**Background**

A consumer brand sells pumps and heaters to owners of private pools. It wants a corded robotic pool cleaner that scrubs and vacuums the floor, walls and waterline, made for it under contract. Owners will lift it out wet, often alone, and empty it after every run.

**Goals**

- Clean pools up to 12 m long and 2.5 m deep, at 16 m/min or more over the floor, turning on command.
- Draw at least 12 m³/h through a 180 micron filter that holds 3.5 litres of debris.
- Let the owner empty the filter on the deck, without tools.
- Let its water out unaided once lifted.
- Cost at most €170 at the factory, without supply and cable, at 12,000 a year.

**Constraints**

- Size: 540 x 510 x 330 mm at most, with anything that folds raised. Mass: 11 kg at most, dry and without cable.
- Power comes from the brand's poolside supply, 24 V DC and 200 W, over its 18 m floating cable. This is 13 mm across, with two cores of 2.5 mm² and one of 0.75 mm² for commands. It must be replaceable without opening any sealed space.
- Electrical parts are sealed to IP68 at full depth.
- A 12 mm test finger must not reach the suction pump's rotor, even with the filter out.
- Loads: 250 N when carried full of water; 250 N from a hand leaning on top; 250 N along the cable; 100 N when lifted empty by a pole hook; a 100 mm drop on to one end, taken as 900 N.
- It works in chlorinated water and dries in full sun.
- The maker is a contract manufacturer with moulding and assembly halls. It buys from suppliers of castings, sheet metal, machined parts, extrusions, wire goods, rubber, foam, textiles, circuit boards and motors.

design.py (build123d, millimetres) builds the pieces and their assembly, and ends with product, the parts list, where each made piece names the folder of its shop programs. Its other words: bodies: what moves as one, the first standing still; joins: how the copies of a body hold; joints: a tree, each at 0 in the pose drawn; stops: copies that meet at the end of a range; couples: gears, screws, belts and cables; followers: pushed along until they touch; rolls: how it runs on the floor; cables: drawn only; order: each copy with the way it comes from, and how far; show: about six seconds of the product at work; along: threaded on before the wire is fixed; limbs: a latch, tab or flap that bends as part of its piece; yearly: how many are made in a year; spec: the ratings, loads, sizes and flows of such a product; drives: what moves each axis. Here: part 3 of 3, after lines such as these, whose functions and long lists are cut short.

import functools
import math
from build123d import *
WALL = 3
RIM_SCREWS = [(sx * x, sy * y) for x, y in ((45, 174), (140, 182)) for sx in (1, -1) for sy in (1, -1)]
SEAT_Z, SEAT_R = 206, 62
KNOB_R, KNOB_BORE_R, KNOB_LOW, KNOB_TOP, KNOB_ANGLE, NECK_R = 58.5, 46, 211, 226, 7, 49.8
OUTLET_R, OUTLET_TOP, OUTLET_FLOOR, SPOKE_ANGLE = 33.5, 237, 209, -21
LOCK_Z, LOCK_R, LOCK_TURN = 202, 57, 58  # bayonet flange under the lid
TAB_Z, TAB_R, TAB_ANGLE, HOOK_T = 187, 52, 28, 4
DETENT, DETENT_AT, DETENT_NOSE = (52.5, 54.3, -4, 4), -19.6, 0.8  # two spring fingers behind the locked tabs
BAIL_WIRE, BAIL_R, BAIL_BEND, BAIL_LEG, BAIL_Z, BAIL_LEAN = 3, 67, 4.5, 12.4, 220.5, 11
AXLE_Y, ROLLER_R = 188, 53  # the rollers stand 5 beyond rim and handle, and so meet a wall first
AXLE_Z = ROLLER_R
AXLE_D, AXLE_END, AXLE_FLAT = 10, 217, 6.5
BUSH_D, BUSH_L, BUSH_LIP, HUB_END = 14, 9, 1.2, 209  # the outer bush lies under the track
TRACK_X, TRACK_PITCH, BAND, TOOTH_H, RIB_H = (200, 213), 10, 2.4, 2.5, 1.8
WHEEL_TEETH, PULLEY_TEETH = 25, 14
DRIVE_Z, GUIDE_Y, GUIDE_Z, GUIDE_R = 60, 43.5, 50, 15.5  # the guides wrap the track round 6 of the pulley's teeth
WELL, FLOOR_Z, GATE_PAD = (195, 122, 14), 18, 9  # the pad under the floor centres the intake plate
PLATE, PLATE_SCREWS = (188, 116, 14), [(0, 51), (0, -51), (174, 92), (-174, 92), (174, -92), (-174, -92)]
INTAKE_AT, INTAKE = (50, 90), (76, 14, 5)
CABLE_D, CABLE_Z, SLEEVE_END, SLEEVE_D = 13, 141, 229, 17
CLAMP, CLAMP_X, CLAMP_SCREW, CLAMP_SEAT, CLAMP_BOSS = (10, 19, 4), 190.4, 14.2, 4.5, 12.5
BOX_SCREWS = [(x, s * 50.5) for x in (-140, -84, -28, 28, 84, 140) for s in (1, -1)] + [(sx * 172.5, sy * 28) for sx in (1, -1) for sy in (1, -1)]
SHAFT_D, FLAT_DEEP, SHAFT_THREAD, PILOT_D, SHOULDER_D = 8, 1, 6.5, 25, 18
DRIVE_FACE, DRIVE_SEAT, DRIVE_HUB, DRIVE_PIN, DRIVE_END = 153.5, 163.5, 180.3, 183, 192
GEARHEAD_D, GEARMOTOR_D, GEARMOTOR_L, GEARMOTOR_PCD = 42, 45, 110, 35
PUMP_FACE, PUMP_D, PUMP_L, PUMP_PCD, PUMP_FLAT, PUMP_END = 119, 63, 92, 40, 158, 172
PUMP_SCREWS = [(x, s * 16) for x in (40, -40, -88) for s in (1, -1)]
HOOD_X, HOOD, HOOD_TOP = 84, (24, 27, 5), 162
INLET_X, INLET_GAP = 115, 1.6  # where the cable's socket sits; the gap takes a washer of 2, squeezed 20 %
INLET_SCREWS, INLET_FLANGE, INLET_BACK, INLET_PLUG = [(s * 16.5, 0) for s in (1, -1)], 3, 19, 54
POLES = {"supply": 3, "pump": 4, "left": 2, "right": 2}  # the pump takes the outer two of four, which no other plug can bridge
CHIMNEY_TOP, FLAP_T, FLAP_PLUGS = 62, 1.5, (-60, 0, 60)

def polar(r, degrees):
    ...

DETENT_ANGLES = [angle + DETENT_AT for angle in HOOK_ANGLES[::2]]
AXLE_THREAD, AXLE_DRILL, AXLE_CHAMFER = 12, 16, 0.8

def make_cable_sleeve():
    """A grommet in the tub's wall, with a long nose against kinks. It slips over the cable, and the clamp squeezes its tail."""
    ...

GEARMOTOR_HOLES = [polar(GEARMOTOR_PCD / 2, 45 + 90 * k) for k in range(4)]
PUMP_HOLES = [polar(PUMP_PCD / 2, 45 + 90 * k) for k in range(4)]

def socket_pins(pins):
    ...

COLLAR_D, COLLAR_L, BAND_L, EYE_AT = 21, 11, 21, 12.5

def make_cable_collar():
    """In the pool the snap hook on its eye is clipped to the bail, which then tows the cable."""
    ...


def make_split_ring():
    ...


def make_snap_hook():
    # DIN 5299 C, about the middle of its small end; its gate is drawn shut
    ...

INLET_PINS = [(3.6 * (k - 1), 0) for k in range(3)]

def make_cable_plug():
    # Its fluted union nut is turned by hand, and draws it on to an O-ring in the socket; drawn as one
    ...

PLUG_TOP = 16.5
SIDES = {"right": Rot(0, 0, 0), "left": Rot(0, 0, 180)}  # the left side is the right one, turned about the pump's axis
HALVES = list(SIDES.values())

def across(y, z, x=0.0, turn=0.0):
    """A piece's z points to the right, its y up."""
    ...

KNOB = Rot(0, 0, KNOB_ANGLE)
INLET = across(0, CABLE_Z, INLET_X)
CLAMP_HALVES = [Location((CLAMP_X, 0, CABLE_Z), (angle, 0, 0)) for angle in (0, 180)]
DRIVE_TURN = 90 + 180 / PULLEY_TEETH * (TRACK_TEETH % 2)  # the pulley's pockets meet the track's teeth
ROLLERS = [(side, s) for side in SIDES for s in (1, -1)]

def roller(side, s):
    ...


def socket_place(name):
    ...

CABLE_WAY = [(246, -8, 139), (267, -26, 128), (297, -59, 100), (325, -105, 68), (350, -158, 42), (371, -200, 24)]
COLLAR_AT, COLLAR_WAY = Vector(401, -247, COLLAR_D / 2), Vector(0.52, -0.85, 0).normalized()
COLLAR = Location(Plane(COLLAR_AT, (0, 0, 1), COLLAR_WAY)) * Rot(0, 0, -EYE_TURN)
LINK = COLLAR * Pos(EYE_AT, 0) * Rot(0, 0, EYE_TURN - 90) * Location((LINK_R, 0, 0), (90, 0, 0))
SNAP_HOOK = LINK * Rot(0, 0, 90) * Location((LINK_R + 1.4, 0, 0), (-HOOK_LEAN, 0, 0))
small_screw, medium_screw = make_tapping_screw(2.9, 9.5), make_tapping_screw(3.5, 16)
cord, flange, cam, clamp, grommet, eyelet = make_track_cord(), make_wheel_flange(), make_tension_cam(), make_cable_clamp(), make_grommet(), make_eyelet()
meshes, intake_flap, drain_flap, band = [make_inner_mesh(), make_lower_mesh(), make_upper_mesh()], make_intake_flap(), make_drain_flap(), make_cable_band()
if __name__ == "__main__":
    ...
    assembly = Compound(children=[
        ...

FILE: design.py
        *[INLET * Pos(x, y, INLET_FLANGE) * small_screw for x, y in INLET_SCREWS],  # Inlet screw
        INLET * make_cable_plug(),  # Cable plug-1
        across(0, CABLE_Z) * make_cable_sleeve(),  # Cable sleeve-1
        *[half * clamp for half in CLAMP_HALVES],  # Cable clamp
        *[half * Pos(0, -CLAMP_SCREW, CLAMP_SEAT) * medium_screw for half in CLAMP_HALVES],  # Clamp screw
        COLLAR * make_cable_collar(),  # Cable collar-1
        LINK * make_split_ring(),  # Split ring-1
        SNAP_HOOK * make_snap_hook(),  # Snap hook-1
        *[COLLAR * Pos(0, 0, s * (COLLAR_L + BAND_L) / 2) * band for s in (1, -1)],  # Cable band
    ])


def copies(name, *numbers):
    return [f"{name}-{n}" for n in numbers]


def run(name, first, last):
    return copies(name, *range(first, last + 1))


def made(name, material, finish, **more):
    return {name: {"folder": name.lower().replace(" ", "_"), "material": material, "finish": finish, **more}}


def thread(male, d, pitch, start, end):
    return {"male": male, "d": d, "pitch": pitch, "from": list(start), "to": list(end)}


def point(place, *local):
    return list((place * Pos(*local)).position)


BLUE, SATIN, DARK = "#1450d2 plastic", "#1a62d0 plastic", "#123c96 plastic"
GEARMOTOR = "brushed DC gear motor 24 V 20 W, 42 mm planetary, 27:1, 96 rpm, 1.5 N m"
PUMP_MOTOR = "brushed DC motor 24 V 80 W, 63 mm, 2800 rpm"
STAINLESS = {"material": "stainless steel 316", "finish": "stainless steel"}
pieces = {
    **made("Chassis tub", "ABS", DARK), **made("Bumper rim", "ASA", SATIN), **made("Lid", "ASA", BLUE), **made("Window", "PC", "clear"),
    **made("Knob", "ASA", BLUE), **made("Outlet grille", "ASA", BLUE), **made("Outlet seal", "foam", "black foam"),
    **made("Bail", "stainless spring steel 301", "stainless steel", flexible=True),
    **made("Right arm", "ASA", BLUE), **made("Left arm", "ASA", BLUE), **made("Handle tube", "PVC", BLUE), **made("Float", "foam", "white foam"), **made("Rear float", "foam", "white foam"),
    **made("Side cover", "ASA", SATIN), **made("Track", "TPU", "black rubber"), **made("Drive pulley", "acetal (POM)", "white plastic"),
    **made("Guide wheel", "acetal (POM)", "white plastic"), **made("End wheel", "acetal (POM)", "black plastic"), **made("Roller tube", "PP", DARK),
    **made("Wheel flange", "acetal (POM)", "black plastic"), **made("Tension cam", "ASA", SATIN), **made("Basket seal", "foam", "black foam"), **made("Cable clamp", "ABS", DARK),
    **made("Brush", "TPE", "#0c4aa8 plastic"), **made("Climbing ring", "foam", "#62b4dc plastic"), **made("Bush", "acetal (POM)", "white plastic"),
    **made("Axle", "stainless steel 316", "stainless steel", threads=[thread(False, 5, 0.8, (0, 0, s * AXLE_END), (0, 0, s * (AXLE_END - AXLE_THREAD))) for s in (1, -1)]),
    **made("Intake plate", "ABS", DARK), **made("Intake skirt", "TPE", "black rubber"), **made("Drain flap", "rubber EPDM", "black rubber"), **made("Filter basket", "PP", "#c8ccd0 plastic"),
    **made("Inner mesh", "fabric", "#8e9296 plastic"), **made("Lower mesh", "fabric", "#8e9296 plastic"), **made("Upper mesh", "fabric", "#8e9296 plastic"),
    **made("Intake flap", "silicone", "#b4b8bc plastic"), **made("Motor box", "PP-GF30", "black plastic"), **made("Box gasket", "rubber NBR", "black rubber"),
    **made("Box cover", "PP-GF30", "black plastic"), **made("Motor plate", "aluminium 5052-H32", "aluminium"),
    **made("Motor bracket", "galvanised steel DX51D", "zinc steel"), **made("Propeller", "PP-GF30", "black plastic"), **made("Pump duct", "ABS", "dark grey plastic"),
    **made("Pump guard", "ABS", "white plastic"), **made("Control board", "FR4", "green plastic"), **made("Cable sleeve", "rubber EPDM", "black rubber"),
    **made("Cable collar", "PC", "#dfe3e6 plastic"),
    "Gearmotor": {"bought": GEARMOTOR, "material": "steel", "finish": "zinc steel", "grams": 660, "threads": [thread(False, 4, 0.7, (x, y, 0), (x, y, -9)) for x, y in GEARMOTOR_HOLES]},
    "Gearmotor output": {"bought": GEARMOTOR, **STAINLESS, "grams": 22, "threads": [thread(False, 4, 0.7, (0, 0, DRIVE_END - DRIVE_FACE), (0, 0, DRIVE_END - DRIVE_FACE - SHAFT_THREAD))]},
    "Pump motor": {"bought": PUMP_MOTOR, "material": "steel", "finish": "blackened steel", "grams": 1050, "threads": [thread(False, 4, 0.7, (x, y, 0), (x, y, -9)) for x, y in PUMP_HOLES]},
    "Pump rotor": {"bought": PUMP_MOTOR, **STAINLESS, "grams": 27, "threads": [thread(False, 4, 0.7, (0, 0, PUMP_END - PUMP_FACE), (0, 0, PUMP_END - PUMP_FACE - SHAFT_THREAD))]},
    "Bearing outer ring": {"bought": "BEARING 608"},
    "Bearing inner ring": {"bought": "BEARING 608"},
    "Lip seal": {"bought": "rotary shaft lip seal 8 x 24 x 7 TC, NBR with stainless spring", "material": "rubber NBR", "finish": "black rubber", "grams": 4},
    "Track cord": {"bought": "twisted aramid tension cord 0.6 mm, dipped for TPU, 17.5 m", "material": "fabric", "finish": "#c8b45a plastic", "grams": 6},
    "Grommet": {"bought": "anti-vibration grommet 5 x 8 x 11 for a 2 mm plate, 50 Shore A", "material": "rubber NBR", "finish": "black rubber", "grams": 0.5},
    "Eyelet": {"bought": "flanged spacer sleeve 3.8 x 5 x 6.9 for anti-vibration grommets", "material": "brass C260", "finish": "brass", "grams": 0.8},
    "Inlet socket": {"bought": "IP68 flange connector M22, 3 poles 20 A, potted, with 1.5 mm2 tails", "material": "PA6", "finish": "black plastic", "grams": 18, "threads": [thread(True, 22, 1, (0, 0, 14), (0, 0, INLET_FLANGE))]},
    "Inlet seal": {"bought": "flat sealing washer 20 x 24 x 2", "material": "rubber EPDM", "finish": "black rubber", "grams": 0.3},

    "Cable plug": {"bought": "IP68 cable plug M22, 3 poles 20 A, potted, for cable of 11 to 15 mm", "material": "PA6", "finish": "black plastic", "grams": 26, "threads": [thread(False, 22, 1, (0, 0, 5), (0, 0, 14.5))]},
    "Split ring": {"bought": "split ring 25 x 1.6", **STAINLESS, "grams": 1.2},
    "Snap hook": {"bought": "snap hook DIN 5299 C 4 x 40", **STAINLESS, "grams": 9},
    "Cable band": {"bought": "adhesive-lined heat-shrink sleeve 19 x 21", "material": "rubber", "finish": "black rubber", "grams": 1},
    "Supply socket": {"bought": "JST VH header B3P-VH-FB-B, 10 A", "material": "PA6", "finish": "white plastic", "grams": 1.2},
    "Supply plug": {"bought": "JST VH plug VHR-3N with crimp contacts, 10 A", "material": "PA6", "finish": "white plastic", "grams": 1.2},
    "Pump socket": {"bought": "JST VH header B4P-VH-FB-B, 10 A", "material": "PA6", "finish": "white plastic", "grams": 1.5},
    "Pump plug": {"bought": "JST VH plug VHR-4N with crimp contacts, 10 A", "material": "PA6", "finish": "white plastic", "grams": 1.2},
    "Motor socket": {"bought": "JST VH header B2P-VH-FB-B, 10 A", "material": "PA6", "finish": "white plastic", "grams": 0.9},
    "Motor plug": {"bought": "JST VH plug VHR-2N with crimp contacts, 10 A", "material": "PA6", "finish": "white plastic", "grams": 0.9},
    "Desiccant bag": {"bought": "silica gel desiccant sachet 10 g", "material": "fabric", "finish": "white plastic", "grams": 10},
    **{name: {"bought": size, **STAINLESS} for size, names in {
        "TAPPING 2.9x9.5": ["Board screw", "Flange screw", "Inlet screw"], "TAPPING 3.5x16": ["Bracket screw", "Clamp screw"],
        "TAPPING 4.2x13": ["Foot screw", "Pump screw", "Cover screw"], "TAPPING 4.2x16": ["Rim screw", "Cam screw", "Plate screw", "Box screw", "Duct screw"], "TAPPING 4.2x22": ["Handle screw"],
        "ISO7045 M4x8": ["Motor screw", "Shaft screw"], "ISO10642 M4x10": ["Face screw"], "ISO2338 3x16": ["Drive pin"], "ISO7380 M5x12": ["Axle screw"]}.items() for name in names},
}

X, Y, Z = [1, 0, 0], [0, 1, 0], [0, 0, 1]
LEFT, FRONT, DOWN = [-1, 0, 0], [0, -1, 0], [0, 0, -1]
ROLLER_NAMES = ["right rear roller", "right front roller", "left front roller", "left rear roller"]
GUIDE_NAMES = ["right rear guide", "right front guide", "left front guide", "left rear guide"]
DETENT_NAMES = ["right detent", "left detent"]
BASKET_NAMES, FLAP_NAMES, FLAP_LIFT = ["rear basket", "front basket"], ["rear flap", "front flap"], 75
bodies = {
    "frame": ["Chassis tub-1"],
    **{f"{side} drive": [f"{name}-{n}" for name in ("Gearmotor output", "Drive pin", "Drive pulley", "Bearing inner ring", "Shaft screw")] for n, side in enumerate(SIDES, 1)},
    "pump": ["Pump rotor-1", "Propeller-1", "Bearing inner ring-3", "Shaft screw-3"],
    **{name: [f"{piece}-{n}" for piece in ("End wheel", "Wheel flange", "Roller tube", "Brush", "Climbing ring")] + copies("Bush", 2 * n - 1, 2 * n) + run("Flange screw", 3 * n - 2, 3 * n) for n, name in enumerate(ROLLER_NAMES, 1)},
    **{name: [f"Guide wheel-{n}"] for n, name in enumerate(GUIDE_NAMES, 1)},
    "lid": ["Lid-1", "Window-1", "Window-2"],
    "knob": ["Knob-1", "Outlet grille-1", "Outlet seal-1"],
    "bail": ["Bail-1"],
    "collar": ["Cable collar-1", "Split ring-1", "Snap hook-1"],
    **{name: [f"{piece}-{n}" for piece in ("Filter basket", "Basket seal", "Inner mesh", "Lower mesh", "Upper mesh", "Intake flap")] for n, name in enumerate(BASKET_NAMES, 1)},
}

SHAFTS = ["Gearmotor output-1", "Gearmotor output-2", "Pump rotor-1"]
HEADERS, PLUGS = ([f"Supply {half}-1", f"Pump {half}-1", *run(f"Motor {half}", 1, 2)] for half in ("socket", "plug"))
joins = [
    *[[f"Window-{n}", "Lid-1", "weld"] for n in (1, 2)],
    ["Knob-1", "Outlet grille-1", "weld"], ["Outlet seal-1", "Outlet grille-1", "glue"], ["Pump guard-1", "Pump duct-1", "weld"],
    *[["Handle tube-1", arm, "glue"] for arm in ("Right arm-1", "Left arm-1")],
    *[[f"{piece}-{n}", f"Roller tube-{n}", "press"] for piece in ("Brush", "Climbing ring", "End wheel") for n in range(1, 5)],
    *[[f"Track-{n}", f"Track cord-{n}", "overmould"] for n in (1, 2)],
    *[[f"Bush-{2 * n - 1}", f"Roller tube-{n}", "snap"] for n in range(1, 5)],
    *[[f"Bush-{2 * n}", f"End wheel-{n}", "snap"] for n in range(1, 5)],
    *[[f"{mesh} mesh-{n}", f"Filter basket-{n}", "weld"] for mesh in ("Inner", "Lower", "Upper") for n in (1, 2)],
    *[[f"Intake flap-{n}", f"Filter basket-{n}", "snap"] for n in (1, 2)],
    *[[f"Basket seal-{n}", f"Filter basket-{n}", "press"] for n in (1, 2)],
    *[[flap, "Intake plate-1", "snap"] for flap in run("Drain flap", 1, 4)],
    ["Intake skirt-1", "Intake plate-1", "overmould"],
    *[[f"Grommet-{n}", f"Motor bracket-{(n + 1) // 2}", "snap"] for n in range(1, 5)],
    *[[f"Eyelet-{n}", f"Grommet-{n}", "press"] for n in range(1, 5)],
    *[[f"{piece}-{n}", "Motor box-1" if n < 3 else "Box cover-1", "press"] for piece in ("Bearing outer ring", "Lip seal") for n in (1, 2, 3)],
    *[[f"Bearing inner ring-{n}", shaft, "press"] for n, shaft in enumerate(SHAFTS, 1)],  # a push fit by hand, so that a motor can be drawn out
    # thread locker on every machine screw
    *[[f"Shaft screw-{n}", shaft, "glue"] for n, shaft in enumerate(SHAFTS, 1)],
    *[[f"Motor screw-{n}", f"Gearmotor-{(n + 3) // 4}", "glue"] for n in range(1, 9)],
    *[[screw, "Pump motor-1", "glue"] for screw in run("Face screw", 1, 4)],
    *[[f"Axle screw-{n}", f"Axle-{axle}", "glue"] for n, axle in enumerate((1, 2, 2, 1), 1)],
    *[[copy, "Control board-1", "solder"] for copy in HEADERS],
    *[[plug, header, "press"] for plug, header in zip(PLUGS, HEADERS)],  # the plugs also latch
    *[[half, "Cable sleeve-1", "clamp"] for half in run("Cable clamp", 1, 2)], ["Desiccant bag-1", "Motor box-1", "press"],
    ["Split ring-1", "Cable collar-1", "linked"], ["Snap hook-1", "Split ring-1", "linked"],
]

OPEN, LID_LIFT, BASKET_LIFT = {"knob": LOCK_TURN}, 260, 180
joints = [
    *[{"name": f"{side} drive", "type": "hinge", "on": "frame", "moves": f"{side} drive", "at": point(place, DRIVE_END, 0, DRIVE_Z), "axis": X} for side, place in SIDES.items()],
    {"name": "pump", "type": "hinge", "on": "frame", "moves": "pump", "at": [0, 0, PUMP_END], "axis": Z},
    *[{"name": name, "type": "hinge", "on": "frame", "moves": name, "at": point(roller(*at), 0, 0, HUB_END), "axis": X} for name, at in zip(ROLLER_NAMES, ROLLERS)],
    *[{"name": name, "type": "hinge", "on": "frame", "moves": name, "at": point(SIDES[side], sum(TRACK_X) / 2, s * GUIDE_Y, GUIDE_Z), "axis": X} for name, (side, s) in zip(GUIDE_NAMES, ROLLERS)],
    {"name": "lid", "type": "slide", "on": "frame", "moves": "lid", "at": [0, 0, SEAT_Z], "axis": Z, "range": [0, LID_LIFT], "comes_out": True, "holds_by": "hand", "after": OPEN},
    {"name": "knob", "type": "hinge", "on": "lid", "moves": "knob", "at": [0, 0, SEAT_Z], "axis": Z, "range": [0, LOCK_TURN], "holds_by": ["Outlet seal-1", "Pump guard-1"]},
    {"name": "bail", "type": "hinge", "on": "knob", "moves": "bail", "at": [0, 0, BAIL_Z], "axis": [*polar(1, KNOB_ANGLE), 0], "range": [-89, 110], "holds_by": ["Bail-1", "Knob-1"]},
    {"name": "collar", "type": "hinge", "on": "frame", "moves": "collar", "at": list(COLLAR_AT), "axis": list(COLLAR_WAY), "slack": True},  # it swivels on the cable, between two shrunk-on bands
    *[{"name": name, "type": "slide", "on": "frame", "moves": name, "at": point(half, *INTAKE_AT, CHIMNEY_TOP), "axis": Z, "range": [0, BASKET_LIFT], "comes_out": True, "holds_by": "hand", "after": {**OPEN, "lid": LID_LIFT}} for name, half in zip(BASKET_NAMES, HALVES)],
]
couples = [
    {"follows": name, "drive": f"{side} drive", "between": [f"{wheel}-{n}", f"Drive pulley-{(n + 1) // 2}"], "belt": f"Track-{(n + 1) // 2}", **more}
    for names, wheel, more in ((ROLLER_NAMES, "End wheel", {}), (GUIDE_NAMES, "Guide wheel", {"crossed": True})) for n, (name, (side, _)) in enumerate(zip(names, ROLLERS), 1)
]

# Rails and what hangs on them:
#   24 V, 8.3 A from the poolside supply (not drawn), over the floating cable (2 x 2.5 mm2, 2 V lost at 7.1 A) and its plug to J1 and the 10 A fuse; its button cuts the rail and stops all drives
#   5 V, 30 mA from the LM78M05, for the pump's gate driver and the comparators; 3.3 V, 15 mA from the MCP1700, for the ATtiny1616, the INA180, the ADXL343 tilt sensor and the SHT40, which reports a leak or heat
#   right and left gearmotor: 1.3 A, limited to 3.3 A, each from a DRV8870 bridge, over J2 and J3 and a red and a black lead; the controller reads each shunt, and reverses and then stops a jammed drive
#   pump motor: 4.5 A, limited to 10 A, from a MOSFET with freewheel diode and a shunt that an INA180 reads, over the outer poles of the four-way J4 and a red and a black lead
#   if the pump's current falls although the drives leave it its 4.5 A, it draws air, and the controller turns the cleaner back
#   a comparator adds the three shunts and chops the pump, so that the rail never gives more than 7.7 A: the drives have their peak first
#   the cable's third core (0.75 mm2) carries the cycle's commands to the controller
def wire(d, finish, *way):
    return {"d": d, "finish": finish, "through": [["collar" if Vector(p) == COLLAR_AT else "frame", list(p), list(heading)] for p, heading in way]}


def pin(name, k):
    return point(socket_place(name), *socket_pins(POLES[name])[k], PLUG_TOP)


# The floating cable is 18 m long, and only its first half metre is drawn
cable_points = [Vector(SLEEVE_END, 0, CABLE_Z), *map(Vector, CABLE_WAY), COLLAR_AT - COLLAR_WAY * 28]
cables = [
    wire(CABLE_D, "#1e9fe0 plastic", ((INLET_X + INLET_PLUG - 20, 0, CABLE_Z), X), (cable_points[0], X), *[(b, (c - a).normalized()) for a, b, c in zip(cable_points, cable_points[1:], cable_points[2:])],
         *[(COLLAR_AT + COLLAR_WAY * along, COLLAR_WAY) for along in (-28, -16, 0, 16, 28)], ((470, -322, CABLE_D / 2), (0.8, -0.6, 0))),
]
TAB_X, TAB_Y = DRIVE_FACE + 12 - GEARMOTOR_L, GEARMOTOR_D / 2 + 4
LEAD_Y, LOOP_Z, LOOP_R, CORE_Z = 34.2, 92, 10, 117.5
for k, colour in enumerate(("red rubber", "black rubber")):
    s = 1 - 2 * k
    for side, hand, loop in (("right", 1, -70), ("left", -1, -125)):  # each lies in a loop along the wall, so that the cover can be lifted and laid aside
        y, r, tab = hand * LEAD_Y, LOOP_R - 1.5 * s, hand * TAB_X - 3 * s
        cables.append(wire(1.8, colour, (pin(side, k), DOWN), ((62, y, LOOP_Z - r), LEFT), ((loop, y, LOOP_Z - r), LEFT), ((loop - r, y, LOOP_Z), Z), ((loop, y, LOOP_Z + r), X),
                           ((tab - 20, y, LOOP_Z + r), X), ((tab, hand * TAB_Y, DRIVE_Z + 18), DOWN), ((tab, hand * TAB_Y, DRIVE_Z + 9), DOWN)))
    x, y, z = pin("pump", k * (POLES["pump"] - 1))
    cables.append(wire(2, colour, ((x, y, z), DOWN), ((x - 10, y, z - 7), LEFT), ((PUMP_D / 2 + 4.5, math.copysign(3, y), 72), DOWN), ((PUMP_D / 2 + 4.5, math.copysign(3, y), PUMP_FACE - PUMP_L + 23), DOWN)))
for k, colour in enumerate(("brown rubber", "blue rubber", "yellow rubber")):
    x, y, z = pin("supply", k)
    lane = INLET_PINS[k][0]
    cables.append(wire(2.7, colour, ((INLET_X - INLET_BACK, lane, CABLE_Z), LEFT), ((HOOD_X, lane, (CABLE_Z + CORE_Z) / 2), DOWN), ((HOOD_X + 12, lane, CORE_Z), X), ((x, -14, CORE_Z), FRONT), ((x, -26, CORE_Z), FRONT),
                       ((x, -LEAD_Y, CORE_Z - 9), DOWN), ((x, -LEAD_Y, z - 2), DOWN), ((x, (y - LEAD_Y) / 2, z - 10), Y), ((x, y, z), Z)))


def put(what, way=None, travel=30, **more):
    return {"put": [what] if isinstance(what, str) else what, **({"from": way, "travel": travel} if way else {}), **more}


def bearing(n):
    return [f"Bearing outer ring-{n}", f"Bearing inner ring-{n}"]


PIN_WAY = polar(1, DRIVE_TURN)
order = []
for n, out in ((1, X), (2, LEFT)):
    order.append({"group": f"gearmotor {n}", "steps": [put(f"Motor bracket-{n}"), put(copies("Grommet", 2 * n - 1, 2 * n), DOWN), put(copies("Eyelet", 2 * n - 1, 2 * n), Z),
                                                       put([f"Gearmotor-{n}", f"Gearmotor output-{n}"], [-v for v in out], 60), put(run("Motor screw", 4 * n - 3, 4 * n), out)]})
order += [
    {"group": "board", "steps": [put("Control board-1"), put(HEADERS, DOWN)]},
    {"group": "pump motor", "steps": [put(["Pump motor-1", "Pump rotor-1"]), put("Motor plate-1", Z, 60), put(run("Face screw", 1, 4), Z)]},
    # each shaft goes into its bearing while a tubular anvil backs the inner ring through the empty seal seat; the greased seal follows, over a fitting sleeve
    {"group": "box cover", "steps": [
        put("Box cover-1"), put(bearing(3), Z), put("@pump motor", DOWN, 80), put(run("Pump screw", 1, len(PUMP_SCREWS)), DOWN, 110), put("Lip seal-3", Z, 50),
        put("Inlet seal-1", X), put("Inlet socket-1", X), put(run("Inlet screw", 1, 2), X), put("@board", DOWN, 100), put(run("Board screw", 1, 4), DOWN),
        put(PLUGS, DOWN)]},  # the two drives' plugs go in later, with the cover beside the box
    {"group": "duct", "steps": [put("Pump duct-1"), put("Pump guard-1", Z)]},
    {"group": "motor unit", "steps": [
        put("Motor box-1"), put(bearing(1), X), put(bearing(2), LEFT), put("Desiccant bag-1", Z, 110),
        put("@gearmotor 1", path=[[-38, 0, 0], [0, 0, 100]]), put("@gearmotor 2", path=[[38, 0, 0], [0, 0, 100]]), put(run("Bracket screw", 1, 4), Z, 110),
        put("Lip seal-1", X), put("Lip seal-2", LEFT),
        *[put(f"Drive pin-{n}", [0, s * PIN_WAY[0], PIN_WAY[1]], 80) for n, s in ((1, 1), (2, -1))],
        put("Box gasket-1", Z), put("@box cover", Z, 110), put(run("Box screw", 1, len(BOX_SCREWS)), Z),
        put("Propeller-1", Z), put("Shaft screw-3", Z), put("@duct", Z, 40), put(run("Duct screw", 1, 4), Z, 60)]},
    {"group": "intake", "steps": [put("Intake plate-1"), put("Intake skirt-1", DOWN), put(run("Drain flap", 1, 4), DOWN)]},  # the skirt in the mould
    *[{"group": name, "steps": [put(f"Roller tube-{n}"), put(f"Bush-{2 * n - 1}", inward), put(f"Climbing ring-{n}", inward, 180), put(f"Brush-{n}", inward, 130),
                                put(f"End wheel-{n}", [-v for v in inward]), put(f"Bush-{2 * n}", [-v for v in inward])]} for n, (name, inward) in enumerate(zip(ROLLER_NAMES, (LEFT, LEFT, X, X)), 1)],
    *[{"group": f"axle {n}", "steps": [put(f"Axle-{n}"), put(f"@right {end} roller", X, 230), put(f"@left {end} roller", LEFT, 230)]} for n, end in ((1, "rear"), (2, "front"))],
    *[{"group": f"track {n}", "steps": [put(f"Track cord-{n}"), put(f"Track-{n}", X)]} for n in (1, 2)],  # in the mould
    {"group": "cable", "steps": [put("Cable sleeve-1"), put("Cable clamp-1", Z), put("Cable clamp-2", DOWN), put("Clamp screw-1", Z), put("Clamp screw-2", DOWN)]},
    {"group": "rim", "steps": [put("Right arm-1"), put("Handle tube-1", LEFT, 40), put("Left arm-1", LEFT, 40), put("Bumper rim-1", DOWN, 80), put(run("Handle screw", 1, 4), DOWN, 60)]},
    *[{"group": name, "steps": [put(f"Filter basket-{n}"), put(f"Inner mesh-{n}", [0, -s, 0]), put([f"Lower mesh-{n}", f"Upper mesh-{n}"], [0, s, 0], 50), put(f"Intake flap-{n}", Z, 130), put(f"Basket seal-{n}", Z)]}
      for n, (name, s) in enumerate(zip(BASKET_NAMES, (1, -1)), 1)],
    {"group": "lid", "steps": [put("Lid-1"), put(run("Window", 1, 2), DOWN, 50)]},
    {"group": "outlet", "steps": [put("Outlet grille-1"), put("Outlet seal-1", DOWN, 50)]},
    {"group": "knob", "steps": [put("Knob-1"), put("Bail-1", DOWN, 15)]},
    put("Chassis tub-1"), put("@motor unit", Z, 180), put(run("Foot screw", 1, 4), DOWN), put("@intake", DOWN, 40), put(run("Plate screw", 1, len(PLATE_SCREWS)), DOWN),
    put("@axle 1", Y, 110), put("@axle 2", FRONT, 110),  # they lie in the same jig as the tub until the covers are on
]
for n, out in ((1, X), (2, LEFT)):  # the track goes on slack; the cams are turned to their notch before their screws are driven
    pair = (2 * n - 1, 2 * n)
    order += [put(f"Drive pulley-{n}", out, 50), put(f"Shaft screw-{n}", out, 40), put(copies("Tension cam", *pair), out), put(f"@track {n}", out, 40),
              put(copies("Wheel flange", *pair), out), put(run("Flange screw", 6 * n - 5, 6 * n), out), put(copies("Guide wheel", *pair), out),
              put(f"Side cover-{n}", out, 40), put(copies("Cover screw", *pair), out), put(copies("Axle screw", *pair), out), put(copies("Cam screw", *pair), out)]
order += [
    put("Cable plug-1", path=[[12, 0, 0], [0, 0, 60]]), put("@cable", Z, 70),
    put(["Float-1", "Rear float-1"], Z, 90), put("@rim", Z, 80), put(run("Rim screw", 1, len(RIM_SCREWS)), Z, 60), *[put(f"@{name}", Z, 180) for name in BASKET_NAMES],
    # knob and grille are welded through the lid on the bench, and the whole is then locked on
    put("@outlet", Z, 40, turn={"at": [0, 0, TAB_Z], "axis": Z, "angle": LOCK_TURN - 10}), put("@lid", Z, 80), put("@knob", Z, 40),
    # sleeve, collar and bands are threaded on at the cable maker's, before its plugs are potted
    put("Cable collar-1", list(COLLAR_WAY), 40), put("Cable band-1", list(COLLAR_WAY), 40), put("Cable band-2", list(-COLLAR_WAY), 40),
    put("Snap hook-1", Z), put("Split ring-1", in_place="opened"),
]

DETENT_BOX = [(44, -28.5, TAB_Z - 1), (50.6, -20, LOCK_Z - 3)]  # round one finger

product = {
    "name": "Robotic pool cleaner",
    "yearly": 12000,
    "pieces": pieces,
    "bodies": bodies,
    "joins": joins,
    "joints": joints,
    "couples": couples,
    "drives": [
        *[{"joint": f"{side} drive", "by": [f"Gearmotor-{n}", f"Gearmotor output-{n}"], "rated": 1.5, "peak": 3.6, "speed": 580} for n, side in enumerate(SIDES, 1)],
        {"joint": "pump", "by": ["Pump motor-1", "Pump rotor-1"], "rated": 0.27, "peak": 0.6, "speed": 16800},
    ],
    "rolls": {"along": FRONT, "wheels": [[name, f"Climbing ring-{n}"] for n, name in enumerate(ROLLER_NAMES, 1)], "driven_by": "right rear roller"},
    "stops": [{"joint": "knob", "at": at, "between": ["Outlet grille-1", "Pump guard-1"]} for at in (0, LOCK_TURN)],
    "limbs": [
        *[{"name": name, "of": f"Intake flap-{n}", "box": [[-INTAKE[0] - 1, -4, -0.1], [INTAKE[0] + 1, INTAKE[1] + 1, FLAP_T + 0.1]],
           "at": point(half * Pos(*INTAKE_AT, CHIMNEY_TOP), 0, -4, FLAP_T), "axis": axis, "range": [0, FLAP_LIFT]}
          for n, (name, half, axis) in enumerate(zip(FLAP_NAMES, HALVES, (X, LEFT)), 1)],
        *[{"name": name, "of": "Outlet grille-1", "box": [[pick(s * x for x, _, _ in DETENT_BOX), pick(s * y for _, y, _ in DETENT_BOX), pick(z for _, _, z in DETENT_BOX)] for pick in (min, max)],
           "at": point(KNOB, *polar(sum(DETENT[:2]) / 2, angle), LOCK_Z - 3), "axis": [*polar(1, KNOB_ANGLE + angle - 90), 0], "range": [0, 5.3]}
          for name, s, angle in zip(DETENT_NAMES, (1, -1), DETENT_ANGLES)],
    ],
    "followers": [{"joint": name, "between": [name, "Pump guard-1"], "toward": -1} for name in DETENT_NAMES],
    "cables": cables,
    "order": order,
    "show": [
        {"move": {"right drive": 500, "left drive": 500, "pump": 1800, **dict.fromkeys(FLAP_NAMES, FLAP_LIFT)}, "seconds": 1.8, "steady": True},
        {"move": {"right drive": 0, "left drive": 0, "pump": 3600}, "seconds": 1.6, "steady": True},
        {"move": {"knob": LOCK_TURN, "bail": BAIL_LEAN, **dict.fromkeys(FLAP_NAMES, 0)}, "seconds": 0.6},
        {"move": {"lid": LID_LIFT}, "seconds": 1},
        {"move": dict.fromkeys(BASKET_NAMES, BASKET_LIFT), "seconds": 1},
    ],
    "spec": {
        "grams": 9000,
        "volts": 24, "watts": 200, "ip": 68,  # the supply's rating, and the motor box's; the rest floods
        "loads": [{"on": "Handle tube-1", "newtons": 250, "way": [0, 0.86, 0.5]}, {"on": "Lid-1", "newtons": 250, "way": DOWN},  # hanging from its handle, full of water; a hand leaning on it
                  {"on": "Cable clamp-1", "newtons": 250, "way": X}, {"on": "Bail-1", "newtons": 100, "way": Z},  # hauled out by its cable; lifted empty by the hook
                  {"on": "Axle-1", "newtons": 900, "way": Z, "at": [HUB_END, AXLE_Y, AXLE_Z]}],  # dropped 100 on to one roller
        "flows": [{"of": "water", "bar": 0.05, "in": point(half, *INTAKE_AT, FLOOR_Z - WALL), "out": [*polar(22, SPOKE_ANGLE + 45), OUTLET_TOP - 2], "open": dict.fromkeys(FLAP_NAMES, FLAP_LIFT)} for half in HALVES],
        "work": [{"drive": "right drive", "by": "motor", "out": "right rear roller", "travel": 360 * PULLEY_TEETH / WHEEL_TEETH, "newtons": 1500, "rated": 1500}],  # the left side is the same
    },
}
